A restaurant chain wants a serving robot with a screen face, to carry food from the pass to the tables and dirty dishes back. They run the machines themselves and pay for repairs. So the shelves should come off for deep cleaning, and a technician should reach the drive electronics without stripping the body. Plan on 2,000 a year.

It needs four levels at 10 kg each. Three of them must take two 230 mm plates side by side, with 150 mm clear above the plates. Aisles go down to 600 mm and we want 50 mm spare on each side. The parking bay is 650 mm deep, staff must see over it (1,550 mm at most), and two people lift it, so 70 kg is the limit. It should do 0.9 m/s and climb 5 degree ramps fully loaded. Floors are tile and get wet, and spilled soup mustn't reach the electrics. A stop button that a waiter can hit from behind must brake it, then hold it on the ramp without power. It must run 6 hours at 110 W average on a 25.9 V lithium pack, which suits their chargers. Their dock touches it at the rear, on the centreline, 72 and 102 mm above the floor. They supply the screens: a 23.8 inch portrait panel for adverts (313 x 535 x 10 mm), and an 11.6 inch touch panel for the face (264 x 152 x 5 mm). The face should turn 25 degrees each way and look up 15. It must notice feet, chairs and table edges ahead. Their ceilings already carry position markers.

Build cost should stay near 3,000 euros. We're a plate and machining shop with an assembly line. We have no welders, and the mould budget only covers tools that open straight, without slides.

## Design

## What a 600 mm aisle leaves

With 50 mm spare on each side the robot may be 500 mm wide, and two plates take 460 of that. I make the shelves 486 mm wide, so no frame can stand beside the plates.

I estimate 62 kg for the robot. With 40 kg of payload that is 102 kg, or 1,000 N. A 5 degree ramp pulls with 102 × 9.81 × sin 5° = 87 N. That figure sizes motors, brakes and tyre grip.

## Shelves between a spine and a short post

Four corner posts lose: two 20 mm posts and the plates fill all 500 mm, with no rim, and they block the sides. Hanging all three shelves from a front spine loads it with 3 × 98 N × 0.228 m = 67 N m. I hang only the top shelf, which makes 22 N m. The two lower ones also rest on a rear post that ends at 725 mm, so the top stays open from behind.

The spine is two aluminium 6061 bars, 40 x 20 mm. Each takes 11 N m over about 580 mm of free height, and the top shelf's rear edge sinks about 1.5 mm. Bars 10 mm deep would let it sink eight times as far. Steel bars would add 6.7 kg, most of it high up, and use nearly all the mass margin.

Each shelf has an 8 mm aluminium frame inside ABS mouldings. The levels stand at about 272, 484, 707 and 950 mm.

## Keeping both drive wheels on the tiles

Two wheels steer by their difference in speed, and four castors carry the corners. Six rigid wheels would leave a drive wheel hanging over any hollow. Springing the castors instead would let the body sink and lean under 392 N of food. So the drive wheels are sprung and the castors take the payload.

Each wheel sits on a trailing arm 90 mm long that swings 6 degrees each way, about 9.4 mm. The spring gives 81,500 × 3⁴ / (8 × 25³ × 7) = 7.5 N/mm, and 21 mm of preload makes 158 N.

The wheels are bought 110 mm hub motors with encoder and brake. Geared motors would need the room inboard, where arm and damper stand, and add gearboxes for the operator to repair. The grade alone asks 87 / 2 × 0.055 = 2.4 N m a wheel, against 3 rated. With 0.4 m/s² of acceleration and about 20 N of rolling drag it is 4.1 N m, against 9 peak. The motors bring their own bearings. The castors are rated 40 kg each.

## Weight low and to the rear

The large screen hangs ahead of everything, so a hard stop tends to lift the rear castors. The 4 kg battery stands low behind the axle, and the rear castor beam is 20 mm steel, nearly 5 kg, where the front one is 6 mm. The screen's carrier is an open ladder for the same reason.

The chassis is two 4 mm steel plates, laser-cut and joined by tapped square posts. A welded frame needs welders, and a casting needs a tool that the price doesn't allow. One post design serves six places.

## A face that turns and nods

The neck is a hollow steel shaft in two 6805 bearings, so the head's leads run up its 12 mm bore. Two identical bus servos drive yaw and pitch through 32 to 46 tooth gears in glass-filled nylon.

The head is about 1.3 kg. Nodded 10 degrees down, its middle lies 39 mm ahead of the pitch axis: 1.3 × 9.81 × 0.039 = 0.5 N m, against 1 rated. Yaw carries no weight. Reaching 90 degrees/s in 0.2 s takes about 0.1 N m. The head swings on two 688 bearings in aluminium cheeks, and a dowel in a slot stops it 3 degrees past its range.

## Supply, stopping and sight

Six hours at 110 W is 660 Wh. A 28 Ah pack gives 25.9 × 28 = 725 Wh.

One contact of the stop button makes the motor driver brake and then drop the spring brakes. The other releases the drive relay 1.7 s later. On the level, braking from 1 m/s at rated torque takes about 0.9 s, so it finishes first. Downhill with a full load, the 6 / 0.055 = 109 N of braking leaves only 22 N to slow it, so the navigation computer, whose inertial unit feels the slope, keeps it to 0.3 m/s down ramps. The brakes hold 6 N m together, and the ramp asks 87 × 0.055 = 4.8.

A lidar looks out of a front slot between 150 and 180 mm. Of four stereo sensors, one looks ahead from the slot's lower lip, one looks down from the screen's lower edge, and two look out to the sides from under the top shelf. A camera reads the ceiling markers.

The screens' supply climbs one side of the spine and the network lead the other. The motor leads leave through the hollow axles and have loops at the arms. Nylon bushes line the deck's cable holes.

## Skins from moulds that only open and shut

At 2,000 a year the covers are moulded ABS, with 2.5 to 3 mm walls. Thermoformed skins would need bosses glued on and every edge trimmed by hand. The body is split so that each skin leaves its mould straight, and cross holes are drilled in a jig. Where a seam runs nearly along the pull, as at the bottom of the U between spine and rear post, the shut-off steel is hardened.

Light diffusers are polycarbonate. Most sheet parts are laser-cut steel, powder coated; the top shelf's two brackets are 12 mm aluminium. Pins and shafts are turned from free-cutting steel.

## Soup

Ribs above the shelf slots throw drips clear. Lips behind the feet of the dark faces lead spills into the well. The service lid in the well's floor squeezes a 2 mm foam gasket to 1.45 mm.

## Building and opening it

The chassis is bolted up first, then wheel units, battery, deck and skirts. Spine, electronics and well follow. The camera arm, head and lower shelves come finished from the bench, the top shelf is built up on its brackets, and the display and white covers close the body.

For service, ten screws under the well's pad open the motor driver, navigation computer, power board and fan. Two screws free the head, once the display and front cover are off and the head's leads are unplugged. In the workshop a wheel drops out of its clamp, and the battery out of a hatch below.

## Check against the brief

- **Payload:** the top shelf, the worst case, holds 10 kg by calculation: 11 N m on a spine bar make 11,000 × 6 / (33.4 × 20²) = 5 N/mm² at a bolt hole, against about 240 at yield; the other three levels are to be tested. The plates span 478 mm, with at least 164 mm clear above them if they are 30 mm high.
- **Aisle:** met, 57 mm spare on each side, or 50 once the castors have moved outward. Turning on the spot sweeps about 615 mm with the head straight, and more after that move, so it turns where there is room. Whether every aisle leads to such a place must be asked of the buyer.
- **Bay and height:** met. It is 555 mm long, about 630 with the head turned and nodded down, and 1,399 mm high, a few millimetres more with the head tilted.
- **Mass:** met. My sum of the pieces is 62 kg, to be weighed.
- **Speed:** met, 1,040 degrees/s on a 55 mm radius is 1.0 m/s.
- **Ramp:** met dry for short climbs: 4.1 N m a wheel against 9 peak, and 107 N ask a friction of 0.34 on the springs' 316 N, where dry rubber gives over 0.5. A steady climb takes (87 + 20) / 2 × 0.055 = 2.9 N m of the rated 3, on an estimated drag, so the motors' heating on the longest ramp has to be worked out. Wet is to be tested: on polyurethane tyres I estimate 90 N of braking grip against 87 N of pull, almost no reserve. The drive wheels therefore have tyres of softer rubber, though they wear faster. On wet tile these must pass 118 N, a tenth over the 87 + 20 = 107 N of a steady climb.
- **Stop and hold:** met on paper for a dry ramp, which it goes down at 0.3 m/s; to be tested. On a wet one the tyres must also pass the 109 N of braking. The button faces the rear, 1,212 mm up and about 260 mm in from the back, within a waiter's reach.
- **Running time and dock:** met with a new pack, 6.6 hours, with strips at 72 and 102 mm. Once a tenth of its capacity is gone it misses the 6 hours, so a larger pack must go in, its size still to be worked out.
- **Screens and face:** both panels fit. It turns 30 degrees each way and looks up 20, met.
- **Seeing ahead:** missed for table edges; feet and chairs are to be tested. No depth sensor faces straight ahead at table height, none watches the floor behind, and there is no bump switch, so it backs into the dock on the ceiling camera. One more stereo sensor must look ahead at table height and one at the floor behind, and the driver's quick-stop input needs contact strips front and rear, both in the bumpers, which meet feet, and where the body stands out furthest, over 20 mm beyond them. The rear ones must clear the dock. Where the two sensors fit round the display and in the rear cover has to be worked out, and the navigation computer has no USB socket left for them.
- **Spills:** to be tested.
- **Shelves off:** met. The lower two take four screws each. The top one's bolts lie behind display and front cover, so its brackets stay on the spine. Four screws from below free the shell, which comes off downward, and the leads inside it unplug. Four under the pad then free the tray, and four under the tray the frame, which both lift off upward.
- **Electronics:** met, through the well.
- **No welding, no slides:** met.
- **Cost:** not costed; parts, moulding and assembly must be priced against the 3,000 euros before release. Bought wheels and castors, laser-cut plate, repeated parts and plain moulds serve it.

Two weak spots remain. The castors stand close together inside the narrow body, so a sideways push of about 608 × 0.118 / 1.2 = 60 N at 1.2 m can tip the empty robot. All four must move outward as far as the 500 mm allow, which gains 5 N for each 10 mm, and a push test must show whether that is enough. And the rear castors stay down to an estimated 113 N of braking, against 109 N at rated torque, so the driver is set to brake with no more than the rated 3 N m a wheel in a stop. Since 4 N is hardly a reserve, the front pair must also move forward, by a distance to be worked out.

The model that follows has neither the castors' new places nor the two further sensors, the contact strips and the larger pack. How far skirt, beams and bottom plate let the castors move has to be worked out, and all of this must be made before release.

design.py (build123d, millimetres) builds the pieces and their assembly, and ends with product, the parts list, where each made piece names the folder of its shop programs. Its other words: bodies: what moves as one, the first standing still; joins: how the copies of a body hold; joints: a tree, each at 0 in the pose drawn; stops: copies that meet at the end of a range; loops: pins that close a linkage; couples: gears, screws, belts and cables; rolls: how it runs on the floor; springs: their two ends; cables: drawn only; order: each copy with the way it comes from, and how far; show: about six seconds of the product at work; along: threaded on before the wire is fixed; carries: the load of its use; yearly: how many are made in a year; spec: the ratings, loads, sizes and flows of such a product; drives: what moves each axis; tools: tool points with their payload. Part 1 of 5:

FILE: design.py
"""Restaurant serving robot: two hub motors, three shelves and a well, a portrait display, and a head that turns and nods."""

import functools
import math

from build123d import *


# ---- Mouldings and sheet
WALL, THIN_WALL, SEAM = 3, 2.5, 0.6
DRAFT = math.tan(math.radians(1.5))
BOSS_DRAFT, PIN_DRAFT = math.tan(math.radians(0.8)), math.tan(math.radians(0.55))
SHUT_DRAFT = math.tan(math.radians(4))  # where a cavity shuts on its core
K_FACTOR = 0.38
PITCH = {2: 0.4, 2.5: 0.45, 3: 0.5, 4: 0.7, 5: 0.8, 6: 1}
CLEAR = {2: 2.4, 2.5: 2.9, 3: 3.4, 4: 4.5, 5: 5.5, 6: 6.6}
WIDE_CLEAR = {3: 4, 4: 5}  # for screws far apart on a moulding, whose shrinkage scatters
PILOT = {2.2: 1.7, 2.9: 2.3, 3.5: 2.8, 4.2: 3.3}
DOWEL_PRESS, DOWEL_SLIP = -0.02, 0.02  # reamed holes for ISO 2338 pins
DIAMOND_UNDER, DIAMOND_LAND = 0.04, 0.25  # a diamond pin's head: under its shank, and its lands in diameters; it takes up 0.12 each way between two holes
PIN_COLLAR, PIN_COLLAR_T, PIN_COLLAR_SINK = 1, 0.5, 2.4  # its collar, and the countersink in which the mating piece traps it, both over its shank
X, Y, Z = Vector(1, 0, 0), Vector(0, 1, 0), Vector(0, 0, 1)
SIDES = FRONT, REAR = -1, 1

# ---- Body: an oval column, flanked by a waist line and opened by a U. Rows: z, half width, y of the tip
COLUMN = {FRONT: [(175, 242, -278), (240, 243, -280), (440, 241, -280), (700, 232, -271), (900, 226, -263), (1140, 217, -253)],
          REAR: [(175, 242, 255), (240, 243, 257), (340, 240, 259), (470, 228, 256), (650, 205, 246)]}
COLUMN_FULLNESS = {FRONT: 2.5, REAR: 2.3}
WAIST = {FRONT: [(252, 256), (266, 231), (282, 205), (301, 190), (325, 181), (362, 173), (405, 168), (470, 164), (700, 149), (900, 135), (1055, 121)],
         REAR: [(252, 256), (266, 229), (282, 191), (301, 167), (328, 148), (362, 134), (405, 125), (470, 115), (560, 101)]}
ARCH = {FRONT: (1133, 2.35), REAR: (640, 2)}  # top of each white cover, and its fullness
SEAM_Y = {FRONT: -221, REAR: 225}  # white meets dark
FACE_Y = {FRONT: -205, REAR: 217}  # the dark faces toward the shelves
U_SEAM_Z, U_FACE_Z, WELL_TOP = 260, 281, 400
COLLAR_SEAM = [(-220.5, 1060), (-222, 1082), (-226, 1101), (-234, 1118), (-245, 1134)]
CAP_SEAM = [(225, 570), (228, 600), (232, 622), (238, 642)]
WELL_FLOOR_Z, WELL_RECESS, WELL_PAD, PAD_T = 271, (187, 153), (350, 286), 1.5
WELL_POSTS = [*((s * 150, y) for s in SIDES for y in (-106, 118)), (0, -20)]
LID, LID_R, LID_T, GASKET_BORE, GASKET_T, GASKET_FITTED = (364, 296), 50, 2.5, (342, 256), 2, 1.45  # service lid under the well's pad
LID_SCREWS = [*((x, s * 138) for s in SIDES for x in (-110, 0, 110)), *((s * 171, y) for s in SIDES for y in (-90, 90))]
INSERT, GASKET_EAR_R = (4, 4), 9  # the gasket runs on round each screw
LID_Z = WELL_FLOOR_Z - LID_T
LINER_FLOOR_Z = LID_Z - GASKET_FITTED
WELL_WINDOW = [(18, -126), (116, -126), (170, -78), (170, 78), (116, 126), (18, 126)]
LAP_HALF, LAP_H = {FRONT: 135, REAR: 112}, 8
DIMPLE, DIMPLE_X, DIMPLE_DEPTH = (12, 26), 216, 1.2
WING_PIN, WING_PIN_L, LEDGE_FROM, LEDGE_Z = (208, 76), 12, 68, 5.5
SPEAKER_X, SPEAKER_Z, SPEAKER_D, SPEAKER_Y, GRILLE_PITCH = 52, 1109, 20, -242, 3.4
SERVICE_WINDOW, SERVICE_WINDOW_AT = (88, 134), (58, 563)  # two, behind the display

# ---- Camera arm. Rows: z, half width, y of the front, of the crease and of the back, fullness in front and behind
ARM = [(390, 168, -260, -221, -205, 3, 8), (470, 163, -260, -221, -205, 3, 8), (700, 148, -260, -221, -205, 3, 8), (900, 134, -260, -221, -205, 3, 8), (985, 127, -258, -221, -205, 3, 8),
       (1030, 123, -256, -221, -201, 2.8, 7), (1058, 121, -254, -218, -194, 2.8, 6), (1078, 118, -253, -208, -184, 2.9, 6), (1100, 114, -252, -189, -168, 3, 5), (1133, 108, -248, -147, -131, 2.8, 5),
       (1150, 104, -224, -123, -108, 2.2, 5), (1178, 99, -190, -83, -67, 2.2, 5), (1204, 94, -163, -54, -34, 2.7, 5), (1240, 88, -131, -33, -20, 3.6, 5)]
ARM_TOP, HOOD_FOOT = 1237, 1060
SCOOP_AT, SCOOP_R = (0, -228, 1209), 54
STOP_AT, STOP_D, STOP_TRAVEL = (0, -20, 1212), 16, 4
CEILING_CAMERA_Y, CEILING_CAMERA_D = -88, 20
TRAY_CAMERA, TIP_CAMERA_AT, TIP_CAMERA_LEAN = (10, 6, 15, 2.5), (0, -47, 1187.4), 16  # diameter and length of its barrel, and of its head
TRAY_CAMERA_Z = (655, 835)  # over the two lower shelves

# ---- Skirt and lidar slot. Rows: z, half width, y of the front and of the rear
SKIRT = [(20, 199, -250, 224), (45, 214, -262, 231), (70, 227, -271, 236), (100, 237, -280, 241), (124, 240, -285, 244), (150, 241, -285, 246)]
SKIRT_FULLNESS, SKIRT_Z, BUMPER_TOP, BUMPER_T = 2.5, 25, 45, 2.5
BULGE_R, BULGE_Z, BULGE_H, BULGE_BLEND = 62, 58, 72, 16
ARCH_R, ARCH_Z, ARCH_BLEND, BUMPER_BLEND = 66, -4, 30, 10  # wheel arch
SLOT_SEAM, SLOT_FLOOR, SLOT_ROOF, COVER_Z, LIP = 143, 150, 180, 189, 7
LIP_DIP, LIP_DIP_HALF, LIP_DIP_RUN = 11, 170, 23
CORE = {FRONT: [(229, -60), (30, -178)], REAR: [(229, 60), (200, 132), (105, 190)]}  # the wall at the back of each slot
CORE_BOSSES = {FRONT: [(96, -132.5), (195, -73.5)], REAR: [(209, 92), (126, 169.5)]}
STUB_RELIEF_D, STUB_RELIEF_DEPTH = 5, 0.7  # in a piece that lies on the stub of another's sprue
DISC_Z, DISC_R, DISC_X, DISC_CROWN, DISC_TILT = 165, 76, 242, 4, 2
DISC_NOTCH, DISC_NOTCH_R, ARC_R, ARC_FROM = 59, 24, 62, 31
ARC_SCREW_R, ARC_SCREW_ANGLE, ARC_SEAT, DISC_LEDGE, DISC_LEDGE_T, DISC_LEDGE_SLOPE = 53, 35, -10, 38, 2.3, 0.045
CONTACT_Z, CONTACT_Y, CONTACT, CONTACT_SCREW_X = (72, 102), 254, (80, 8, 2), 30
CONTACT_SLEEVE, CONTACT_WASHER_T = (5, 3.2), 0.5
SWITCH_AT, JACK_AT = (-78, 226, 90), (78, 226, 90)

# ---- Chassis
PLATE_Z, PLATE_T, DECK_Z = 30, 4, 196
PLATE_EDGE_BREAK = 0.3  # on the underside, where a hand lifts or tilts the robot
PLATE_TOP, DECK_TOP = PLATE_Z + PLATE_T, DECK_Z + PLATE_T
PLATE_OUTLINE = [(84, -238), (84, -190), (112, -152), (172, -152), (180, -106), (127, -106), (127, -74), (84, -74), (84, -10), (127, -10), (127, 22), (188, 22), (176, 108), (45, 108), (45, 214)]
DECK_OUTLINE = [(60, -268), (145, -230), (198, -165), (218, -90), (218, 90), (192, 158), (140, 212), (60, 245)]
DECK_WINDOW, DECK_WINDOW_AT = (56, 52), (122, -176)
POST, POSTS = 20, [(s * x, y) for x, y in ((55, -130), (160, 70)) for s in SIDES]
PILLAR_D, PILLARS = 26, [(s * 32, 211) for s in SIDES]
SKIRT_SCREWS = {FRONT: [(x, -229) for x in (-36, 0, 36)], REAR: [(x, 205) for x in (-34, 0, 34)]}
LUG_Z = PLATE_Z - 3.3
TIE_X, TIE_Z, TIE_T, TIE_RIB, TIE_SCREW_Y, TIE_BOLTS = 210, 70, 4, 2.4, (10, 30), [(152, 36), (172, 36)]
TIE = [(203, -37), (217, -37), (217, 37), (202, 37), (191, 48), (142, 48), (142, 24), (203, 24)]
NOSE_RIB_HALF, NOSE_RIB_T = 158, 1.6
BATTERY, BATTERY_Y, FOAM_T, FOAM_FITTED, BOX_T, BOX_FOOT = (210, 78, 125), 52, 5, 3.5, 2, 22
BATTERY_Z, BATTERY_SOCKET, HATCH, HATCH_HOLES = PLATE_Z + FOAM_FITTED, (16, 6, 9, 82), (230, 112, 3), (150, 98)
DECK_WAYS = [(-180, 34), (180, 34), (6, 28), (0, -95), (0, 168)]
WAY_D, WAY_BORE, EARTH_AT, LUG_T, CLINCH_D, WASHER_T = 25, 22, (-110, 95), 0.8, 8.75, 0.8
DRIVER, DRIVER_AT, DRIVER_HOLES = (150, 97, 31), (-95, -30), (142, 60)
COMPUTER, COMPUTER_AT, COMPUTER_HOLES = (130, 96, 38), (98, -30), (122, 70)
SOCKET_L, PLUG_L, USB, RJ45 = 4, 22, 13, 16  # the widths of USB-A and RJ45 sockets
# Sockets: place along the case, side, width and height
DRIVER_SOCKETS = {"left motor": (-24, 1, 14, 15), "right motor": (20, 1, 14, 15), "supply": (40, 1, 12, 15), "CAN": (56, 1, 7, 15), "stop": (56, -1, 7, 15)}
COMPUTER_SOCKETS = {"CAN": (-48, 1, 7, 21), "supply": (-33, 1, 9, 21), "status": (-8, 1, 24, 21), "lidar": (-44, -1, RJ45, 8), "link": (-44, -1, RJ45, 22),
                    "low": (-10, -1, USB, 8), "down": (10, -1, USB, 8), "ceiling": (30, -1, USB, 8), "left": (-10, -1, USB, 22), "right": (10, -1, USB, 22)}
TABLET_SOCKETS = {"supply": (28, -1, 9, 7), "link": (12, -1, RJ45, 7), "display": (25, 1, 15, 7), **{name: (11 - 10 * k, 1, 7, 7) for k, name in enumerate(("face", "camera", "antennas", "speakers", "trays"))}}
POWER_BOARD, POWER_AT, POWER_HOLES, BOARD_T, STANDOFF = (180, 90), (0, 94), [(x, s * 33) for x in (-85, -24, 85) for s in SIDES], 1.6, 10
POWER_SCREWS = [(POWER_AT[0] + x, POWER_AT[1] + y) for x, y in POWER_HOLES]
FAN, FAN_AT, FAN_HOLES = (60, 15), (122, 70), (50, 50)

# ---- Running gear
WHEEL_D, WHEEL_W, WHEEL_X, AXLE_Y = 110, 45, 155, -42
AXLE_Z = WHEEL_D / 2
AXLE_D, AXLE_FLATS, CLAMP_GAP = 15, 12, 1  # hub motor axle
BRAKE_R, BRAKE_W, HUB_RINGS = 34, 10, (14, 26)
SWING_X, SWING_W, SWING_H, SWING_REACH, SWING_NOSE, SWING_TAIL, SWING = 108, 40, 24, 90, 13, 22, 6
PIVOT_Y, PIVOT_Z = AXLE_Y - SWING_REACH, AXLE_Z + CLAMP_GAP / 2 + SWING_H / 2
PIVOT_D, BUSH_D, BUSH_L, CLEVIS_IN, CLEVIS_W = 12, 14, 12, 42.6, 32
CLEVIS_DOWEL_Y, POST_DOWEL = 11, (6, 6)  # they set the wheel's direction and square the damper's post
CLAMP_T, CLAMP_HOLES, SWING_POCKET = 20, (24, 28), (24, 44, 16)
GROOVE_W, GROOVE_DEPTH = AXLE_D + 0.1, (AXLE_FLATS - CLAMP_GAP) / 2
DAMPER_X, DAMPER_LOW, DAMPER_L, DAMPER_STROKE, DAMPER_POST_X = 80, 72, 105, 9.5, 55
SPRING_D, SPRING_WIRE, SPRING_COILS, SPRING_FITTED, SPRING_FREE, SPRING_SEAT = 28, 3, 7, 68, 89, 19
CASTOR_AT = {FRONT: (138, -203), REAR: (92, 156)}
CASTOR_D, CASTOR_W, CASTOR_H, CASTOR_TRAIL, CASTOR_PLATE, CASTOR_HOLES = 50, 20, 70, 18, 60, (46, 46)
GUARD_D, GUARD_Z, GUARD_T = 94, 20, 2.5  # under each front castor
BEAM_T, BEAM_W, BEAM_BOLTS = 6, 64, {FRONT: (132, 40), REAR: (70, 40)}
REAR_BEAM_T, REAR_BEAM = 20, [(170, 102), (170, 152), (135, 190), (45, 190), (45, 224), (19, 224), (19, 200)]
BEAM_TOP, PILLAR_Z = CASTOR_H + BEAM_T, CASTOR_H + REAR_BEAM_T
LIDAR_Y, LIDAR_D, LIDAR_Z, LIDAR_TOP, LIDAR_HOLES = -209, 54, 106, 178, (44, 44)
STAND_T, STAND_HALF, STAND_FOOT, STAND_HOLES = 2, 34, 20, (90, 36)
SENSOR, SENSOR_HOLES, SENSOR_BACK_HOLES, LOW_SENSOR_AT = (56, 12, 16), 40, 26, (0, -256, 140.5)
LOW_WINDOW_HALF, LOW_WINDOW_Z, PLUG_SLOT = 29, 134.3, (14, 7.5)

# ---- Spine frame
UPRIGHT, UPRIGHT_X, UPRIGHT_Z = (40, 20), 50, (209, 1020)
POCKET_D, POCKET_DEPTH, CAP_T = 14, 4.5, 1.5
FRAME_Y = {end: FACE_Y[end] + end * (POCKET_DEPTH + THIN_WALL) for end in SIDES}
UPRIGHT_Y, UPRIGHT_FRONT, UPRIGHT_OUT = FRAME_Y[FRONT] - UPRIGHT[1] / 2, FRAME_Y[FRONT] - UPRIGHT[1], UPRIGHT_X + UPRIGHT[0] / 2
FOOT_Y, FOOT_TOP, FOOT_SCREW_Z, FOOT_BOLTS = (-236, -116), 330, (235, 275, 315), [(s * 50, -195) for s in SIDES]
POST_T, POST_HALF, POST_TOP, POST_FLANGE, POST_FOOT, POST_SCREW_X = 3, 61, 706, (16, 220, 540), 42, 45
POST_BOLTS = [(s * 48, 193) for s in SIDES]
COVER_SCREW_Z, DISPLAY_BOLT_Z, REAR_SCREW_Z = 430, (648, 975), (430, 520, 658)
BAY, BAY_Z, BAY_T, BAY_SCREWS = (206, 106), 541, 3, (2 * UPRIGHT_X, 94)
TABLET, TABLET_X, TABLET_HOLES = (84, 72, 14), -58, (76, 64)
FACE_BOARD, FACE_BOARD_X, FACE_BOARD_HOLES, FACE_STANDOFF = (80, 72), 54, (70, 62), 6
POWER_PLUGS = {"stop": (-72, -39), "motors": (-52, -39), "battery": (-6, -38), "servos": (22, -39), "spine": (36, -38), "computer": (50, -39), "status": (-85, 0), "battery data": (-85, -21),
               "dock": (-70, 39), "jack": (-56, 39), "switch": (-42, 40), "left lights": (30, 39), "right lights": (42, 39), "fan": (54, 39)}
FACE_PLUGS = {"supply": (-22, -29), "shelf 1": (-8, -29), "shelf 2": (5, -29), "shelf 3": (18, -29), "display": (-22, 29), "face": (-8, 29), "hands": (12, 29), "computer": (-26, 0)}
DISPLAY_WAYS, DISPLAY_WAY_D = (612, 650), 20
COUPLER = (16, 8, 28)
COUPLER_AT = (UPRIGHT_X, UPRIGHT_FRONT - COUPLER[1] / 2, 618)

# ---- Shelves
SHELF, SHELF_FULLNESS, SHELF_Y, SHELF_TOPS, SHELF_T, SHELF_RIM = (243, 208), 3, 6, (484, 707, 950), 15, 9
SHELF_FLOOR, DISH_D, DISH_X = -PAD_T - THIN_WALL, 230, 124
LIGHT_Y, LIGHT_END_X, LIGHT_TOP = (-119, 194), 134, -5.5
LIGHT_GATE, LIGHT_GATE_Y = (1, 4), 20  # on the inner side of a light's edge; one of each pair is turned over, and the tray is relieved over its stub
BAR, RAIL, ARM_W, SHELF_ARMS, FRAME_END = (20, 8), (40, 320), 24, ((-100, 200), (0, 215), (100, 200)), 201
LEDGE_T, LEDGE_LEG, LEDGE_REACH, LEDGE_SCREW, SHELF_SCREW_Y = 3, 25, 34, 14, 193
SHELF_SOCKET, SHELF_SOCKET_Y, DRIP_RIB = (8, 8, 6), -200, (128, 2, -4)
TRAY_SCREW_Y, UNDER_SCREWS, BRACKET_SCREW_Y, SHELF_WAY = (-130, 130), (300, 200), (-150, -70), (-176, -26)
BAR_Z, UNDER_Z = SHELF_FLOOR - BAR[1] / 2, SHELF_FLOOR - BAR[1]
ROOT_SIDE = [(-193, -93), (-189, -72), (-178, -54), (-160, -46.5), (-125, -45), (-90, -43), (-58, -38), (-28, -27), (20, -24), (110, -21), (215, -18)]
ROOT_ROWS = [(-SHELF_T, 243, 0, -208, 3), (-47, 204, -10, -206.5, 3), (-96, 96, -150, -204.5, 5)]
BRACKET_T, BRACKET_BOLT_Z, BRACKET_DOWEL_Z = 12, (-24, -56), -40
SHELL_SEATS, ROOT_WAY_Z, ROOT_WAY_D = ((-100, -36), (90, UNDER_Z)), 885, 20
BRACKET_ROOT = FRAME_Y[FRONT] - SHELF_Y  # it bears on an upright
BRACKET = [(BRACKET_ROOT, UNDER_Z), (-10, UNDER_Z), (-10, -17), (-34, -24), (-70, -36), (-160, -36), (-187, -50), (-196, -72), (BRACKET_ROOT, -72)]
POD_AT, POD_ANGLE, POD_Z, POD_SENSOR_U = (229, -114), -21.5, -49, -43

# ---- Display and hands, in the display's own frame: x across, y up, z toward the guest from its back
DISPLAY_AT, DISPLAY_LEAN = (0, -251, 765), 3.2
DISPLAY, DISPLAY_FULLNESS, DISPLAY_STRAIGHT, DISPLAY_T, TUB_T, BEZEL_W, GLASS_T = (183, 327), 2.8, 231, 27, 21, 15, 3
LCD, LCD_Z, LCD_HOLES, CARRIER_Z, CARRIER_T, CARRIER_BAR, CARRIER_ENDS = (313, 535, 10), 10.8, (200, 200), 5.5, 4, 20, (-210, 222)
CHIN_HALF, CHIN_DEPTH = 42, 1.6  # the recess round the sensor in the lower edge
GLASS_LEDGE, TAPE_W, TAPE_T = 6, 5, 0.8
BEZEL_SCREWS, BEZEL_SEAT, CARRIER_SCREWS = [(s * 167, y) for s in SIDES for y in (-205, -10, 215)], 8.5, [(0, -200), (0, 20)]
HAND, HAND_AT, HAND_FULLNESS, HAND_SCREW, BUTTON_D = (26, 41, 30), (176, 144, 12), 2.6, (13.5, 22), 30
DISPLAY_PLACE = Pos(DISPLAY_AT) * Rot(90 - DISPLAY_LEAN, 0, 0)

# ---- Neck and head. The face frame: x across, y up, z toward the guest from the seam
YAW_Y, PITCH_Y, PITCH_Z, NOD, YAW_RANGE, PITCH_RANGE = -219, -232, 1212, 15, 30, (-20, 10)
HEAD, HEAD_FULLNESS, HEAD_RIM, HEAD_BACK, HEAD_CENTRE = (166, 122.5), 3.1, 23, 51, (-28, 64.5)
FACE_GLASS, FACE_GLASS_T, FACE_LCD, EYE_Y, EYE_D = (155, 111), 2.5, (264, 152, 5), 95, 12
HUMP, HUMP_Z, NECK_SLOT = (58, 44, 43), -24, (22, -73)
HEAD_PLATE, HEAD_PLATE_Z, HEAD_PLATE_T, HEAD_PLATE_SCREWS, HEAD_SCREWS = (116, 192), 8, 2, (96, 176), (210, 176)
MODULE, GEAR_TEETH, PINION_TEETH, GEAR_W, GEAR_WEB, BACKLASH = 1, 46, 32, 8, 3, 0.25
GEAR_CENTRES = MODULE * (GEAR_TEETH + PINION_TEETH) / 2
SERVO, SERVO_NOSE, SERVO_BACK_HOLES, SERVO_SIDE_HOLES, HORN_T, HORN_PCD = (28.5, 46.5, 34), 11.25, (22, 40), (24, 12), 2, 16
YAW_BEARING, PITCH_BEARING = (25, 37, 7), (8, 16, 5)  # 6805 and 688
NECK_D, NECK_BORE, NECK_END_D, NECK_FLAT, NECK_Z, CLIP_T = 30, 12, 24, 10.5, (1090, 1198), 1.2
NOSE_D, NOSE_Z, NECK_PIN_Z, NECK_PIN_SINK = 22, (1146, 1172), 1164, 0.7  # the neck's tube slips over the shaft's nose
YAW_GEAR_Z, HOUSING_Z, HOUSING_R, HOUSING_BACK = 1094, (1110, 1138), 22, 33
HOUSING_EAR, HOUSING_EAR_W, HOUSING_DOWELS = (23, -5), 9, [(s * 18, 15) for s in SIDES]
HOUSING_HOLES = [(s * x, y) for x, y in ((15, 26), HOUSING_EAR) for s in SIDES]
HOUSING_FLOOR, BEARING_GAP, YAW_SERVO_X = 2, 0.3, 37  # the gap lies between the upper bearing and the bracket
YAW_SERVO_Y = YAW_Y + math.sqrt(GEAR_CENTRES ** 2 - YAW_SERVO_X ** 2)
NECK_BRACKET_T, NECK_SCREW_Z, NECK_DOWEL_Z, NECK_DOWEL_SLOT = 3, (972, 999), (958, 1012), (6, 4.2)
TONGUE_HALF, TONGUE_FROM, TONGUE_SLOPE, TONGUE_Z, TONGUE_END = 36, -163, 50, 1193, (-60, 1226)
NECK_LEG = [(-205, 1127), (-226, 1093), (-228, 1045), (-231, 1020), (-231, 950), (-213, 950), (-212, 1035), (-194, 1078), (-176, 1113)]
HOOD_SCREWS = [(s * x, y, z + NECK_BRACKET_T) for x, y, z in ((58, -192, HOUSING_Z[1]), (25, CEILING_CAMERA_Y, TONGUE_Z)) for s in SIDES]
TIP_SCREWS = [(s * 27, 1214) for s in SIDES]
BLOCK_HALF, BLOCK_Y, BLOCK_Z, BLOCK_SCREW_X, SPIGOT = 18, (-10, 31), (-16, 10), 10.5, 2
CROSS_D, CROSS_FLAT, CHEEK_X, CHEEK_T, CHEEK_R, CHEEK_FOOT, CHEEK_SCREW = 10, 4, 27, 8, 13, 17, 11
PITCH_STOP, PITCH_STOP_R, PITCH_STOP_SEAT, PITCH_STOP_PLAY, PITCH_OVERRUN = (8, 30), 18, 14, 0.3, 3  # a dowel in the neck block meets the ends of a slot in the left cheek, just past the range
BLOCK_LUG, BLOCK_LUG_R = (20, 16), 2  # it carries that dowel, clear of the pinion
CHEEK_REACH = HEAD_PLATE_Z - HEAD_CENTRE[0]
PITCH_SERVO_Y = SERVO[0] / 2 - CHEEK_REACH
PITCH_SERVO_Z = math.sqrt(GEAR_CENTRES ** 2 - PITCH_SERVO_Y ** 2)
NECK_PLACE = Pos(0, PITCH_Y, PITCH_Z)
HEAD_PLACE = NECK_PLACE * Rot(-NOD, 0, 0)
FACE_PLACE = HEAD_PLACE * Pos(0, *HEAD_CENTRE) * Rot(90, 0, 0)

CUT, KEEP = Mode.SUBTRACT, Mode.INTERSECT
UP = (Align.CENTER, Align.CENTER, Align.MIN)
DOWN = (Align.CENTER, Align.CENTER, Align.MAX)


# ======== Curves and bodies that the pieces are built from

def steps(first, last, count):
    return [first + (last - first) * k / count for k in range(count + 1)]


def grid(size, at=(0, 0)):
    """The four corners of a hole pattern."""
    return [(at[0] + sx * size[0] / 2, at[1] + sy * size[1] / 2) for sx in SIDES for sy in SIDES]


def polar(r, angle):
    return r * math.cos(math.radians(angle)), r * math.sin(math.radians(angle))


def mirrored(points):
    """The other half of an outline, running back."""
    return [(-x, y) for x, y in reversed(points)]


def row_at(rows, z):
    """The sizes at z, on curves that pass through the rows and never overshoot them."""
    gaps = [b[0] - a[0] for a, b in zip(rows, rows[1:])]
    rates = [[(v - u) / h for u, v in zip(a, b)] for a, b, h in zip(rows, rows[1:], gaps)]
    slopes = [rates[0], *([2 * p * q / (p + q) if p * q > 0 else 0 for p, q in zip(a, b)] for a, b in zip(rates, rates[1:])), rates[-1]]
    k = max([0, *(i for i, row in enumerate(rows[:-1]) if row[0] <= z)])
    t, h = (z - rows[k][0]) / gaps[k], gaps[k]
    return [(1 + 2 * t) * (1 - t) ** 2 * a + t * (1 - t) ** 2 * h * p + t * t * (3 - 2 * t) * b + t * t * (t - 1) * h * q
            for a, b, p, q in zip(rows[k], rows[k + 1], slopes[k], slopes[k + 1])][1:]


def slant(rows, z):
    """How much thicker each wall is in a level cut at z than square to itself."""
    return [math.hypot(1, (b - a) / 8) for a, b in zip(row_at(rows, z - 4), row_at(rows, z + 4))]


def bow(half, mid, tip, fullness, lean=0.0, count=24):
    """Half an oval from (half, mid) over (0, tip) to (-half, mid). Fullness 2 is an ellipse, 8 nearly square; its sides lean in."""
    points = []
    for turn in steps(0, math.pi, count):
        c, s = math.cos(turn), abs(math.sin(turn))
        r = (abs(c) ** fullness + s ** fullness) ** (-1 / fullness)
        points.append(((half - lean * abs(tip - mid) * s * r) * c * r, mid + (tip - mid) * s * r))
    return points


def shifted(points, by):
    """A parallel to the points, to their left."""
    ways = [(Vector(points[min(k + 1, len(points) - 1)]) - Vector(points[max(k - 1, 0)])).normalized() for k in range(len(points))]
    return [(x - way.Y * by, y + way.X * by) for (x, y), way in zip(points, ways)]


def ring(*runs, z=0.0, even=True):
    """A closed wire: each run of points is a curve (two points: a line, one: a corner), and lines join the runs."""
    runs, edges = [[Vector(p) if len(p) == 3 else Vector(*p, z) for p in run] for run in runs], []
    for run, following in zip(runs, runs[1:] + runs[:1]):
        if len(run) > 2:
            edges.append(Edge.make_spline(run, parameters=list(range(len(run))) if even else None))
        elif len(run) == 2:
            edges.append(Edge.make_line(*run))
        if (run[-1] - following[0]).length > 1e-4:
            edges.append(Edge.make_line(run[-1], following[0]))
    return Wire(edges)


def corners(*points):
    return [[p] for p in points]


def oval(size, fullness, inset=0.0, z=0.0, straight=0.0):
    """A full oval of these half sizes; with straight, its sides run parallel so far each way."""
    a, b = size[0] - inset, size[1] - inset
    return ring(bow(a, straight, b, fullness), bow(a, -straight, -b, fullness)[::-1], z=z)


def pillow(outline, base, depth, run, fullness=2.0, start=0.0):
    """A body that rises from outline(inset, z) at base by depth, and rounds over until it is run further in."""
    rings = []
    for turn in steps(0, math.radians(84), 16):
        r = (math.cos(turn) ** fullness + math.sin(turn) ** fullness) ** (-1 / fullness)
        rings.append((r * math.cos(turn), r * math.sin(turn)))
    lean, top = DRAFT * abs(depth), rings[-1][1]
    return Solid.make_loft([outline(start + (run - lean) * (1 - u) + lean * v / top, base + depth * v / top) for u, v in rings])


def ruled(*wires):
    return Solid.make_loft(wires, ruled=True)


def prism(wire, height):
    return Solid.extrude(Face(wire), Z * height)


def across(*runs):
    """A side view (y, z), drawn right through the robot."""
    return Solid.extrude(Face(Plane.YZ.offset(-300) * ring(*runs, even=False)), X * 600)


def upright_ring(y, *runs):
    """A front view (x, z), standing at y."""
    return Plane.XZ.offset(-y) * ring(*runs, even=False)


def slab(x=(-300, 300), y=(-350, 350), z=(0, 1300)):
    (x0, x1), (y0, y1), (z0, z1) = sorted(x), sorted(y), sorted(z)
    return Solid.make_box(x1 - x0, y1 - y0, z1 - z0, Plane((x0, y0, z0)))


def rod(at, way, d, length, taper=0.0):
    """A round body from at along way; with taper it widens on its way."""
    plane = Plane(Vector(at), z_dir=way)
    return Solid.make_cone(d / 2, d / 2 + taper * length, length, plane) if taper else Solid.make_cylinder(d / 2, length, plane)


def boss(at, way, d, length):
    return rod(at, way, d, length, BOSS_DRAFT)


def pilot(at, way, screw, depth):
    """The cored hole for a thread-forming screw."""
    return rod(Vector(at) - way, way, PILOT[screw], depth + 1, -PIN_DRAFT)


def screw_boss(at, way, screw, length, step=0):
    """A boss, cored to the wall; a deep one is wider for its first step."""
    tube = boss(at, way, 2 * screw + bool(step) * 0.6, length) - pilot(Vector(at) + way * step, way, screw, length - step)
    return tube - rod(Vector(at) - way, way, screw + 1.7, step + 1, -BOSS_DRAFT) if step else tube


def rounded_box(size, radius, z, at=(0, 0)):
    face = Face.make_rect(*size)
    return face.fillet_2d(radius, face.vertices()).outer_wire().moved(Pos(*at, z))


def hollowed(skin, room, holes=()):
    """A moulding: its skin less its room, with the holes that are drilled afterwards."""
    with BuildPart() as moulding:
        add(skin)
        add(room, mode=CUT)
        drill(holes)
    return moulding.part


# ======== Holes and bends

def drilled(at, way, d, depth, **more):
    return {"at": Vector(at), "along": way, "d": d, "depth": depth + 0.3 * d + 0.5, **more}


def spotted(at, way):
    """The dimple that is left where a sprue is drilled off."""
    return {"at": Vector(at), "along": way, "d": 5.5, "depth": 1.7}


def reamed(at, way, d, depth, fit):
    """A hole for a dowel."""
    return drilled(at, way, d - 0.1, depth, ream=d + fit)


def diamond_seat(at, d, depth):
    return reamed(at, -Z, d, depth, DOWEL_PRESS) | {"countersink": d + PIN_COLLAR_SINK}


def tapped(at, way, size, depth):
    return {"at": Vector(at), "along": way, "d": round(size - PITCH[size], 2), "depth": depth + 3 * PITCH[size] + 0.3 * size, "tap": size, "tap_depth": depth}


def tapped_through(points, size, thickness):
    return [tapped((*p, thickness), -Z, size, thickness + 2 * PITCH[size]) for p in points]


def hole_body(hole):
    r, depth = hole.get("ream", hole["d"]) / 2, hole["depth"]
    side = [(r, -1), (r, depth - 0.6 * r), (0, depth)]
    if "tap" in hole:
        side[:1] = [(hole["tap"] / 2, -1), (hole["tap"] / 2, hole["tap_depth"]), (r, hole["tap_depth"])]
    if "countersink" in hole:
        side[:1] = [(hole["countersink"] / 2, -1), (hole["countersink"] / 2, 0), (r, hole["countersink"] / 2 - r)]
    half = Face(Wire.make_polygon([(x, 0, z) for x, z in [(0, -1), *side]]))
    return Plane(hole["at"], z_dir=hole["along"]).location * Solid.revolve(half, 360, Axis.Z)


def drill(holes):
    if holes:
        add([hole_body(hole) for hole in holes], mode=CUT)


def pierce(points, d):
    with Locations(*points):
        Circle(d / 2, mode=CUT)


def deduction(t, angle=90):
    """What a bend of radius t takes off the sum of its outside sizes."""
    return 4 * t * math.tan(math.radians(angle / 2)) - math.radians(angle) * t * (1 + K_FACTOR)


def bend_x(x, y0, y1, angle):
    """A bend line at x; the flange lies further out."""
    return ((x, y1), (x, y0), angle) if x > 0 else ((x, y0), (x, y1), angle)


def bend_y(y, x0, x1, angle):
    return ((x0, y), (x1, y), angle) if y > 0 else ((x1, y), (x0, y), angle)


def fold(blank, t, bends=()):
    """Folds a blank, with an inside radius of t. Bends are listed from the free ends inward; what lies left of the line turns."""
    part = Solid.extrude(blank.face(), Z * t)
    for start, end, angle in bends:
        along, allowance = Vector(end) - Vector(start), math.radians(abs(angle)) * t * (1 + K_FACTOR)
        zone = Plane(Vector(start) - Z.cross(along.normalized()) * allowance / 2, x_dir=along, z_dir=Z)
        halves = part.cut(zone.location * slab((-0.01, along.length + 0.01), (0, allowance), (-0.01, t + 0.01))).solids()
        flange, rest = halves.sort_by(lambda s: s.distance_to(zone.from_local_coords((along.length / 2, allowance, t / 2))))
        hinge = Axis(zone.from_local_coords((0, 0, 2 * t if angle > 0 else -t)), along * math.copysign(1, angle))
        section = zone.location * Face(Wire.make_polygon([(0, 0, 0), (along.length, 0, 0), (along.length, 0, t), (0, 0, t)]))
        part = rest.fuse(Solid.revolve(section, abs(angle), hinge), flange.translate(-zone.y_dir * allowance).rotate(hinge, abs(angle)))
    return part


def sheet_piece(blank, holes=()):
    """A laser-cut blank, folded, then drilled and tapped."""
    with BuildPart() as piece:
        add(fold(*blank))
        drill(holes)
    return piece.part


def turned(profile):
    """A round piece from its half section (radius, z)."""
    with BuildPart() as piece:
        with BuildSketch(Plane.XZ):
            Polygon(*profile, align=None)
        revolve(axis=Axis.Z)
    return piece.part


def facing(at, way):
    """The place of a screw or nut whose head looks along way."""
    return Plane(Vector(at), z_dir=way).location


# ======== White covers and dark liners. Each moulding is a skin, less the room that its core fills

def half_ring(end, points, z):
    """One end of the body, closed just beyond the middle seam."""
    half = points[0][0] + 12 * DRAFT
    return ring(points, [(-half, -end * 8), (half, -end * 8)], z=z)


def column_bow(end, z, inset):
    half, tip = row_at(COLUMN[end], z)
    return bow(half - inset, -end * 4, tip - end * inset, COLUMN_FULLNESS[end], DRAFT)


@functools.cache
def column(end, inset):
    return Solid.make_loft([half_ring(end, column_bow(end, z, inset), z) for z in steps(COLUMN[end][0][0], COLUMN[end][-1][0], 12)])


def waist(end, y, inset, top=None):
    """The front view of a white cover: flared at the well, arched at the top."""
    shoulder, half = WAIST[end][-1]
    heights = [WAIST[end][0][0] + ((top or shoulder) - WAIST[end][0][0]) * k ** 2.2 for k in steps(0, 1, 18)[2:]]
    side = shifted([(row_at(WAIST[end], z)[0], z) for z in heights], inset)
    lean = (side[-2][0] - side[-1][0]) / (side[-1][1] - side[-2][1])
    arch = [] if top else [bow(*side[-1], ARCH[end][0] - inset, ARCH[end][1], lean)]
    return upright_ring(y, side, *arch, mirrored(side), [(-side[0][0], 100), (side[0][0], 100)])


def flanks(end, inset):
    return ruled(*(waist(end, y, inset + (y - SEAM_Y[end]) * end * DRAFT) for y in (end * 300, -end * 20)))


def u_curve(edges, bottom, fullness, out):
    """The U between spine and rear post, from the rear down and up to the front."""
    middle, half = sum(edges.values()) / 2, (edges[REAR] - edges[FRONT]) / 2
    return [(middle + y, z) for y, z in bow(half + out, WELL_TOP, bottom - out, fullness, DRAFT, 36)]


def crease(first, last, out):
    return shifted([(row_at(ARM, z)[2], z) for z in steps(first, last, 20)], out)


@functools.cache
def opening(out):
    """All that lies on the dark side of the white covers' edge."""
    u = u_curve(SEAM_Y, U_SEAM_Z, 3.1, out)
    return across(u, crease(1020, HOOD_FOOT, out), shifted(COLLAR_SEAM, out), *corners((-247, 1160), (247, 1160)), shifted(CAP_SEAM, -out)[::-1])


def disc_cut():
    return rod((-300, 0, DISC_Z), X, 2 * DISC_R + SEAM, 600)


def under_covers():
    return slab(z=(0, COVER_Z + SEAM / 2))


def display_ring(inset, z):
    return oval(DISPLAY, DISPLAY_FULLNESS, inset, z, DISPLAY_STRAIGHT)


def display_recess(out):
    floor = DISPLAY_PLACE * display_ring(-1 - out, -out)
    return ruled(floor, Pos(0, -70, 0) * DISPLAY_PLACE * display_ring(-1 - out - 70 * DRAFT, -out))


def display_back(z):
    return DISPLAY_AT[1] + (z - DISPLAY_AT[2]) * math.tan(math.radians(DISPLAY_LEAN))


def ledges(end):
    """Ribs in a cover's wings, forked to slide onto a pin in the deck."""
    def level(s, y, x):
        t = 1.5 + 2 * (y - LEDGE_FROM) * PIN_DRAFT
        return upright_ring(end * y, *corners(*((s * u, DECK_TOP + LEDGE_Z + v * t / 2) for u, v in ((x, -1), (260, -1), (260, 1), (x, 1)))))

    x, y = WING_PIN
    fork = [(4.5, LEDGE_FROM - 1), (2.2, y - 3), (2.1, y + 4)]
    return [ruled(level(s, LEDGE_FROM, 198), level(s, 230, 195)) - prism(ring(*corners(*((s * x + u, end * v) for u, v in fork + mirrored(fork))), z=DECK_TOP), 12) for s in SIDES]


def service_windows():
    """They open the screen computer and the interface board, once the display is lifted off."""
    sizes = [(SERVICE_WINDOW[0] + more, SERVICE_WINDOW[1] + more) for more in (1.5, 0)]
    window = Rot(90, 0, 0) * ruled(rounded_box(sizes[0], 12.75, 0), rounded_box(sizes[1], 12, 30))
    return [Pos(s * SERVICE_WINDOW_AT[0], -240, SERVICE_WINDOW_AT[1]) * window for s in SIDES]


def cover_y(x, z):
    """Where the front cover's face lies."""
    half, tip = row_at(COLUMN[FRONT], z)
    return 4 + (tip - 4) * (1 - abs(x / (half + tip * DRAFT)) ** COLUMN_FULLNESS[FRONT]) ** (1 / COLUMN_FULLNESS[FRONT])


def gear_window():
    """Room for the yaw gear, behind the display's upper edge."""
    half = MODULE * GEAR_TEETH / 2 + 3.5
    lean = half * SHUT_DRAFT
    return Pos(0, YAW_Y, YAW_GEAR_Z) * Rot(90, 0, 0) * ruled(rounded_box((2 * (half + lean), 16 + 2 * lean), 3 + lean, 0), rounded_box((2 * half, 16), 3, half))


@functools.cache
def front_cover_skin():
    fringe = [(s * SPEAKER_X + u, SPEAKER_Z + v) for s in SIDES for u, v in (polar(3 * GRILLE_PITCH, a) for a in range(0, 360, 20))]  # blind, over the speaker's seat
    with BuildPart() as skin:
        add(column(FRONT, 0))
        add(flanks(FRONT, 0), mode=KEEP)
        add(slab(y=(-350, -SEAM / 2)), mode=KEEP)
        add(display_recess(0), mode=CUT)
        add([rod((x, cover_y(x, z) + 1, z), -Y, 2, 3) for x, z in fringe], mode=CUT)
    return skin.part


@functools.cache
def front_cover_room():
    grille = [(0, 0), *(polar(k * GRILLE_PITCH, a) for k in (1, 2) for a in range(0, 360, 60 // k))]
    with BuildPart() as room:
        add(column(FRONT, WALL))
        add(flanks(FRONT, WALL), mode=KEEP)
        add(display_recess(WALL), mode=CUT)
        add([opening(SEAM / 2), disc_cut(), under_covers(), gear_window(), *service_windows()])
        add(ledges(FRONT), mode=CUT)
        for s in SIDES:
            add(screw_boss((s * UPRIGHT_X, UPRIGHT_FRONT, COVER_SCREW_Z), -Y, 4.2, 55, 28), mode=CUT)
            add([boss((s * UPRIGHT_X, UPRIGHT_FRONT, z), -Y, 11, 30) for z in DISPLAY_BOLT_Z], mode=CUT)
            add([rod((s * UPRIGHT_X, UPRIGHT_FRONT + 1, z), -Y, 6.8, 40, -BOSS_DRAFT) for z in DISPLAY_BOLT_Z])
            seat = boss((s * SPEAKER_X, SPEAKER_Y, SPEAKER_Z), -Y, SPEAKER_D + 1.5, 14)
            add(seat - rod((s * SPEAKER_X, SPEAKER_Y + 1, SPEAKER_Z), -Y, SPEAKER_D - 2.5, 16, -BOSS_DRAFT), mode=CUT)
        add([rod((s * SPEAKER_X + u, -270, SPEAKER_Z + v), Y, 2, 26) for s in SIDES for u, v in grille])
    return room.part


FRONT_COVER_HOLES = [drilled((0, display_back(z), z), Y, DISPLAY_WAY_D, WALL + 1) for z in DISPLAY_WAYS]


def make_front_cover():
    return hollowed(front_cover_skin(), front_cover_room(), FRONT_COVER_HOLES)


def rear_bosses(heights, step=0):
    return [screw_boss((s * POST_SCREW_X, FRAME_Y[REAR] + POST_T, z), Y, 3.5, 33, step) for z in heights for s in SIDES]


@functools.cache
def rear_cover_skin():
    with BuildPart() as skin:
        add(column(REAR, 0))
        add(flanks(REAR, 0), mode=KEEP)
        add(slab(y=(SEAM / 2, 350)), mode=KEEP)
    return skin.part


@functools.cache
def rear_cover_room():
    with BuildPart() as room:
        add(column(REAR, WALL))
        add(flanks(REAR, WALL), mode=KEEP)
        add([opening(SEAM / 2), disc_cut(), under_covers()])
        add([*ledges(REAR), *rear_bosses(REAR_SCREW_Z[:2], 9)], mode=CUT)
    return room.part


def make_rear_cover():
    return hollowed(rear_cover_skin(), rear_cover_room())


def well_body(inset):
    """The dark band round the well, with the floor sunk into it."""
    def level(z, less):
        return ring(*(bow(COLUMN[end][1][1] - less, 0, COLUMN[end][1][2] - end * less, COLUMN_FULLNESS[end])[::end] for end in SIDES), z=z)

    floor = ruled(oval(WELL_RECESS, 7, -inset * 0.8, LINER_FLOOR_Z - inset), oval(WELL_RECESS, 7, -inset * 0.8 - 14, WELL_FLOOR_Z + 40 - inset))
    with BuildPart() as body:
        add(ruled(level(DECK_TOP - inset, inset), level(WELL_TOP + 10, inset + 3)))
        add(ruled(*(waist(end, end * 270, inset + 0.5, 440) for end in SIDES)), mode=KEEP)
        add([across(u_curve(FACE_Y, U_FACE_Z, 3.8, inset)), Pos(0, SHELF_Y) * floor], mode=CUT)
    return body.part


def lap(end):
    """A lip behind the foot of the spine cover or the post face, which sheds spills into the well."""
    y, top = FACE_Y[end] + end * (WALL + 1.9), WELL_TOP - SEAM / 2
    lip = ruled(*(Wire.make_rect(2 * LAP_HALF[end] - less, 2 - less).moved(Pos(0, y, z)) for z, less in ((top - 1, 0), (top + LAP_H, 0.4))))
    return lip + slab((-LAP_HALF[end], LAP_HALF[end]), (FACE_Y[end] + end * 2, y + end), (top - 2.5, top))


LID_SEATS = [(x, SHELF_Y + y, LID_Z) for x, y in LID_SCREWS]


@functools.cache
def well_liner_skin():
    with BuildPart() as skin:
        add(well_body(0))
        add(slab(z=(0, WELL_TOP - SEAM / 2)), mode=KEEP)
        add([*(lap(end) for end in SIDES), *(boss(seat, -Z, 7.5, 3) for seat in LID_SEATS)])
        add([rod(seat, -Z, INSERT[0], 7.5) for seat in LID_SEATS], mode=CUT)
        add([prism(rounded_box(DIMPLE, DIMPLE[0] / 2 - 0.1, U_SEAM_Z, (s * DIMPLE_X, SHELF_Y)), 25) - well_body(DIMPLE_DEPTH) for s in SIDES], mode=CUT)
        for x, y in WELL_POSTS:
            add([boss((x, y, DECK_TOP + WALL), Z, 10, 90), rod((x, y, DECK_TOP - 1), Z, WIDE_CLEAR[4], 6)], mode=CUT)
    return skin.part


@functools.cache
def under_liner():
    """All that lies under the liner's edge and round its floor."""
    floor = [prism(oval(WELL_RECESS, 7, -5, LINER_FLOOR_Z - 6), 16), prism(oval((WELL_RECESS[0] - 10, WELL_RECESS[1] + 14), 7, z=LINER_FLOOR_Z), 44)]
    return slab(z=(190, 420)) - opening(-SEAM / 2) - [Pos(0, SHELF_Y) * body for body in floor]


@functools.cache
def well_liner_room():
    with BuildPart() as room:
        add(well_body(WALL))
        add(under_liner())
        for s in SIDES:
            window = Face(ring(*corners(*((s * x, SHELF_Y + y) for x, y in WELL_WINDOW)), z=LINER_FLOOR_Z - WALL - 1))
            add(Solid.extrude(window.fillet_2d(12, window.vertices()), Z * (WALL + 2)))
        add([boss((x, y, DECK_TOP - 1), Z, 15, 76) for x, y in WELL_POSTS], mode=CUT)
        add([*(lap(end) for end in SIDES), *(boss(Vector(seat) - Z * 9.5, Z, 8.2, 10) for seat in LID_SEATS)], mode=CUT)
    return room.part


WELL_HOLES = [spotted((0, SHELF_Y, LINER_FLOOR_Z - WALL), Z)]


def make_well_liner():
    return hollowed(well_liner_skin(), well_liner_room(), WELL_HOLES)


def well_lid_blank():
    """Comes off for the driver, the navigation computer, the power board and the fan."""
    with BuildSketch() as blank:
        RectangleRounded(*LID, LID_R)
    return blank.sketch, LID_T, []


LID_HOLES = [drilled((*p, LID_T), -Z, WIDE_CLEAR[3], LID_T, countersink=6.72) for p in LID_SCREWS]


def make_well_lid():
    return sheet_piece(well_lid_blank(), LID_HOLES)


def lid_gasket_outline():
    with BuildSketch() as outline:
        RectangleRounded(*LID, LID_R)
        RectangleRounded(*GASKET_BORE, 30, mode=CUT)
        with Locations(*LID_SCREWS):
            Circle(GASKET_EAR_R)
        pierce(LID_SCREWS, 8.5)
    return outline.sketch


def make_lid_gasket():
    """Closed-cell foam, squeezed by over a quarter when the lid lies on its bosses."""
    with BuildPart() as gasket:
        extrude(lid_gasket_outline(), GASKET_T)
    return gasket.part


def screw_pocket(x, end, z, screw):
    """A capped pocket in a dark face: what the cavity forms, and the pierced cup behind it that bears on the frame."""
    seat = Vector(x, FRAME_Y[end] - end * THIN_WALL, z)
    return boss(seat, -Y * end, POCKET_D, 12), boss((x, FRAME_Y[end], z), -Y * end, POCKET_D + 4.4, 6) - rod(seat - Y * end, Y * end, screw, 8)


def on_face(end, x, z, low, high, height):
    """A body on a dark face: from the size low at its back to the size high, so far in front of the face."""
    sections = (rounded_box(size, min(size) / 4, level) for size, level in ((low, -WALL - 1), (high, height)))
    return Pos(x, FACE_Y[end], z) * Rot(90 * end, 0, 0) * ruled(*sections)


def ledge_slots(end):
    """Where the tongues pass that carry the lower shelves."""
    return [on_face(end, s * UPRIGHT_X, z - LEDGE_T / 2 - 0.3, (BAR[0] + 1.4, LEDGE_T + 1.8), (BAR[0] + 1.6, LEDGE_T + 2), 1) for z in LEDGE_TOPS for s in SIDES]


def drip_ribs(end):
    """They throw what runs down the face clear of the slots."""
    length, height, z = DRIP_RIB
    return [on_face(end, 0, top + z, (length, 1.8), (length - 0.3, 1.5), height) & slab(y=(FACE_Y[end] + end, 0)) for top in SHELF_TOPS[:2]]


LEDGE_TOPS = [top + UNDER_Z for top in SHELF_TOPS[:2]]

LEDGE_SCREW_Z = [z - LEDGE_SCREW for z in LEDGE_TOPS]
BRACKET_SCREW_Z = [SHELF_TOPS[2] + z for z in BRACKET_BOLT_Z]
SPINE_POCKETS = [(s * UPRIGHT_X, FRONT, z, d) for z, d in zip((COVER_SCREW_Z, *DISPLAY_BOLT_Z), (CLEAR[4] + 0.3, 8, CLEAR[4] + 0.3)) for s in SIDES]
POST_POCKETS = [(s * POST_SCREW_X, REAR, z, 4) for z in REAR_SCREW_Z for s in SIDES]
TIP_TAB_Y, TIP_SEAT_Y = TONGUE_END[0], TONGUE_END[0] + THIN_WALL


def spine_body(inset):
    """The dark back of the spine, which runs on into the underside of the camera arm."""
    rings = []
    for z in steps(ARM[0][0], ARM[-1][0], 44):
        (half, _, mid, back, _, fullness), slants = row_at(ARM, z), slant(ARM, z)
        curve = bow(half - inset, mid - 3, back - inset * slants[3], fullness, 2 * DRAFT)
        wide = half - inset + (mid + 270) * DRAFT
        rings.append(ring(curve, [(-wide, -270 - inset), (wide, -270 - inset)], z=z))
    return Solid.make_loft(rings)


def stop_pod(inset):
    rings = [Wire.make_circle(r - inset, Plane((0, y, z), z_dir=Y)) for y, z, r in ((-75, 1206, 26.5), (STOP_AT[1] - inset, STOP_AT[2] + 1, 18))]
    return ruled(*rings)


def bracket_window(x):
    """Lets a bracket of the top shelf through to its upright."""
    low, high = BRACKET[-1][1], BRACKET[0][1]
    window = prism(rounded_box((BRACKET_T + 1.2, high - low + 1.2), 0.6, -2), 2 + WALL + 1)
    return Pos(x, FACE_Y[FRONT], SHELF_TOPS[2] + (low + high) / 2) * Rot(90, 0, 0) * window


@functools.cache
def spine_cover_skin():
    with BuildPart() as skin:
        add([spine_body(0), stop_pod(0)])
        add(drip_ribs(FRONT))
        add([*ledge_slots(FRONT), *(screw_pocket(*p)[0] for p in SPINE_POCKETS)], mode=CUT)
        add([on_face(FRONT, 0, top + BAR_Z - 2, PLUG_SLOT, (PLUG_SLOT[0] + 0.2, PLUG_SLOT[1] + 0.2), 1) for top in SHELF_TOPS[:2]], mode=CUT)
        add([rod((0, FACE_Y[FRONT] + 1, z), -Y, TRAY_CAMERA[0] + 0.1, WALL + 2) for z in TRAY_CAMERA_Z], mode=CUT)
        add([bracket_window(s * UPRIGHT_X) for s in SIDES], mode=CUT)
        add(rod(Vector(STOP_AT) + Y, -Y, STOP_D + 0.2, 6), mode=CUT)
        for x, z in TIP_SCREWS:
            add([boss((x, TIP_SEAT_Y, z), Y, 8.4, 50), rod((x, TIP_TAB_Y - 1, z), Y, 4, 6)], mode=CUT)
    return skin.part


def tip_bosses():
    return [boss((x, TIP_TAB_Y, z), Y, 12.8, 45) for x, z in TIP_SCREWS]


@functools.cache
def before_crease():
    """All that lies in front of the spine cover's edge."""
    seam = crease(1000, ARM[-1][0], -SEAM / 2)
    return across(seam, *corners((seam[-1][0], 1260), (-300, 1260), (-300, 370), (seam[0][0], 370)))


@functools.cache
def spine_cover_room():
    with BuildPart() as room:
        add([spine_body(WALL), stop_pod(WALL)])
        add([before_crease(), slab(z=(0, WELL_TOP + SEAM / 2)), slab(z=(ARM_TOP - WALL - SEAM, 1300))])
        add([screw_pocket(*p)[1] for p in SPINE_POCKETS], mode=CUT)
        add(tip_bosses(), mode=CUT)
    return room.part


TIP_CAMERA_WAY = (-Z).rotate(Axis.X, TIP_CAMERA_LEAN)
SPINE_COVER_HOLES = [drilled((0, FACE_Y[FRONT], ROOT_WAY_Z), -Y, ROOT_WAY_D, WALL), drilled(TIP_CAMERA_AT, -TIP_CAMERA_WAY, TRAY_CAMERA[0] + 0.1, WALL + 1)]


def make_spine_cover():
    return hollowed(spine_cover_skin(), spine_cover_room(), SPINE_COVER_HOLES)


def hood_body(inset):
    """The top and front of the camera arm, scooped round the neck."""
    def level(z, less=0.0):
        (half, front, mid, _, fullness, _), slants = row_at(ARM, z), slant(ARM, z)
        _, _, top_mid, top_back, _, top_fullness = row_at(ARM, ARM_TOP - WALL)
        rear = bow(half - inset - less, top_mid - 3, top_back + (ARM_TOP - WALL - z) * DRAFT - inset - less, top_fullness, 2 * DRAFT)
        return ring(bow(half - inset - less, mid - 7, front + inset * slants[1] + less, fullness)[::-1], rear, z=z)

    with BuildPart() as body:
        add(Solid.make_loft([*(level(z) for z in steps(HOOD_FOOT - 6 - inset, ARM_TOP - inset, 17)[:-1]), level(ARM_TOP - inset, 1)]))
        add(Pos(SCOOP_AT) * Rot(0, 90, 0) * Solid.make_sphere(SCOOP_R + inset), mode=CUT)
        add(rod((0, YAW_Y, 1157 - inset), -Z, 44 - inset, 9, 0.55) + rod((0, YAW_Y, 1148 - inset), -Z, 53.9 - inset, 14, DRAFT))
    return body.part


@functools.cache
def hood_skin():
    with BuildPart() as skin:
        add(hood_body(0))
        add(slab(z=(HOOD_FOOT + SEAM, 1300)), mode=KEEP)
    return skin.part


@functools.cache
def behind_crease():
    """All that lies behind and under the hood's edge."""
    seam = crease(HOOD_FOOT - 20, ARM_TOP - WALL - 0.2, SEAM / 2)
    return across(seam, *corners((20, seam[-1][1]), (20, HOOD_FOOT - 20)))


@functools.cache
def hood_room():
    with BuildPart() as room:
        add([hood_body(WALL), rod((0, YAW_Y, 1150), Z, NECK_D + 2, 30)])
        add(behind_crease())
        add([zone - opening(-SEAM / 2) for zone in (flanks(FRONT, -SEAM), slab(y=(-300, -100), z=(HOOD_FOOT - 20, HOOD_FOOT + 30)))])
        add([screw_boss(place, Z, 3.5, ARM_TOP - place[2], 20 * (place[2] > TONGUE_Z)) for place in HOOD_SCREWS], mode=CUT)
    return room.part


HOOD_HOLES = [drilled((0, CEILING_CAMERA_Y, ARM_TOP), -Z, CEILING_CAMERA_D + 0.5, WALL)]


def make_arm_hood():
    return hollowed(hood_skin(), hood_room(), HOOD_HOLES)


def post_ring(inset, y):
    """The front view of the rear post."""
    (low, wide), (shoulder, half), top = (380, 129), (672, 84), 725
    return upright_ring(y, bow(half - inset, shoulder, top - inset, 2.8, (wide - half) / (shoulder - low)), [(inset - wide, low + inset), (wide - inset, low + inset)])


@functools.cache
def post_face_skin():
    with BuildPart() as skin:
        add(pillow(post_ring, SEAM_Y[REAR] - SEAM / 2, FACE_Y[REAR] - SEAM_Y[REAR] + SEAM / 2, 8))
        add(slab(z=(WELL_TOP + SEAM / 2, 800)), mode=KEEP)
        add(drip_ribs(REAR))
        add([*ledge_slots(REAR), *(screw_pocket(*p)[0] for p in POST_POCKETS)], mode=CUT)
    return skin.part


@functools.cache
def post_face_room():
    with BuildPart() as room:
        add(pillow(post_ring, SEAM_Y[REAR] + 0.5, FACE_Y[REAR] + WALL - SEAM_Y[REAR] - 0.5, 5.5, start=WALL))
        add([screw_pocket(*p)[1] for p in POST_POCKETS], mode=CUT)
    return room.part


def make_post_face():
    return hollowed(post_face_skin(), post_face_room())


@functools.cache
def post_cap_skin():
    with BuildPart() as skin:
        add(pillow(post_ring, SEAM_Y[REAR] + SEAM / 2, 19.5, 48, 2.6))
        add(slab(z=(CAP_SEAM[0][1] + 14, 800)), mode=KEEP)
    return skin.part


@functools.cache
def post_cap_room():
    with BuildPart() as room:
        add(pillow(post_ring, SEAM_Y[REAR] - 0.5, 17.5, 46, 2.6, WALL))
        add(flanks(REAR, -SEAM))
        add(rear_bosses(REAR_SCREW_Z[2:]), mode=CUT)
    return room.part


def make_post_cap():
    return hollowed(post_cap_skin(), post_cap_room())


def screw_cap_outline():
    """A soft plug, a little larger than its pocket."""
    return Wire.make_circle(POCKET_D / 2 + 0.35)


def make_screw_cap():
    with BuildPart() as cap:
        extrude(Face(screw_cap_outline()), CAP_T, dir=Z)
    return cap.part


# ======== Skirt, lidar slot and side lights

def skirt_gap(end, x, y, z, sizes):
    """How far a point lies outside the skirt: an oval bowl, blended in front with a bulge over each castor."""
    half, tip = sizes
    bowl = ((abs(x / half) ** SKIRT_FULLNESS + abs((y + end * 4) / (tip + end * 4)) ** SKIRT_FULLNESS) ** (1 / SKIRT_FULLNESS) - 1) * math.hypot(x, y) * 0.98 + abs(y) * DRAFT * (x / half) ** 2
    if end == REAR:
        return bowl
    out, back = abs(x) - CASTOR_AT[FRONT][0], y - CASTOR_AT[FRONT][1]
    reach = math.hypot(out, min(back, 0), max(z - BULGE_Z, 0) * BULGE_R / BULGE_H)
    bulge = reach - BULGE_R + max(BUMPER_TOP - z, 0) * 0.35 - max(back, 0) * DRAFT
    share = max(BULGE_BLEND - abs(bowl - bulge), 0) / BULGE_BLEND
    return min(bowl, bulge) - share ** 3 * BULGE_BLEND / 6


@functools.cache
def skirt_body(end, inset):
    rings = []
    for z in steps(SKIRT[0][0], SKIRT[-1][0], 16):
        half, front, rear = row_at(SKIRT, z)
        points, sizes = [], (half, front if end == FRONT else rear)
        for turn in steps(0, math.pi, 72 if end == FRONT else 24):
            near, far = 120, 320
            for _ in range(24):
                r = (near + far) / 2
                point = r * math.cos(turn), end * (r * math.sin(turn) - 4)
                near, far = (r, far) if skirt_gap(end, *point, z, sizes) < -inset * slant(SKIRT, z)[0] else (near, r)
            points.append(point)
        rings.append(half_ring(end, points, z))
    return Solid.make_loft(rings)


def slot_seam(end, x):
    """The height of the skirt's upper edge, which dips at the front."""
    return SLOT_SEAM - (end == FRONT) * LIP_DIP * math.cos(math.pi / 2 * min(abs(x) / LIP_DIP_HALF, 1)) ** 2


def beyond_seam(end, way):
    """All that lies above (1) or below (-1) that edge, with half a gap."""
    edge = [(x, slot_seam(end, x) - way * SEAM / 2) for x in steps(-260, 260, 26 if end == FRONT else 1)]
    return Solid.extrude(Face(upright_ring(-310, edge, [(260, SLOT_SEAM + way * 60), (-260, SLOT_SEAM + way * 60)])), Y * 620)
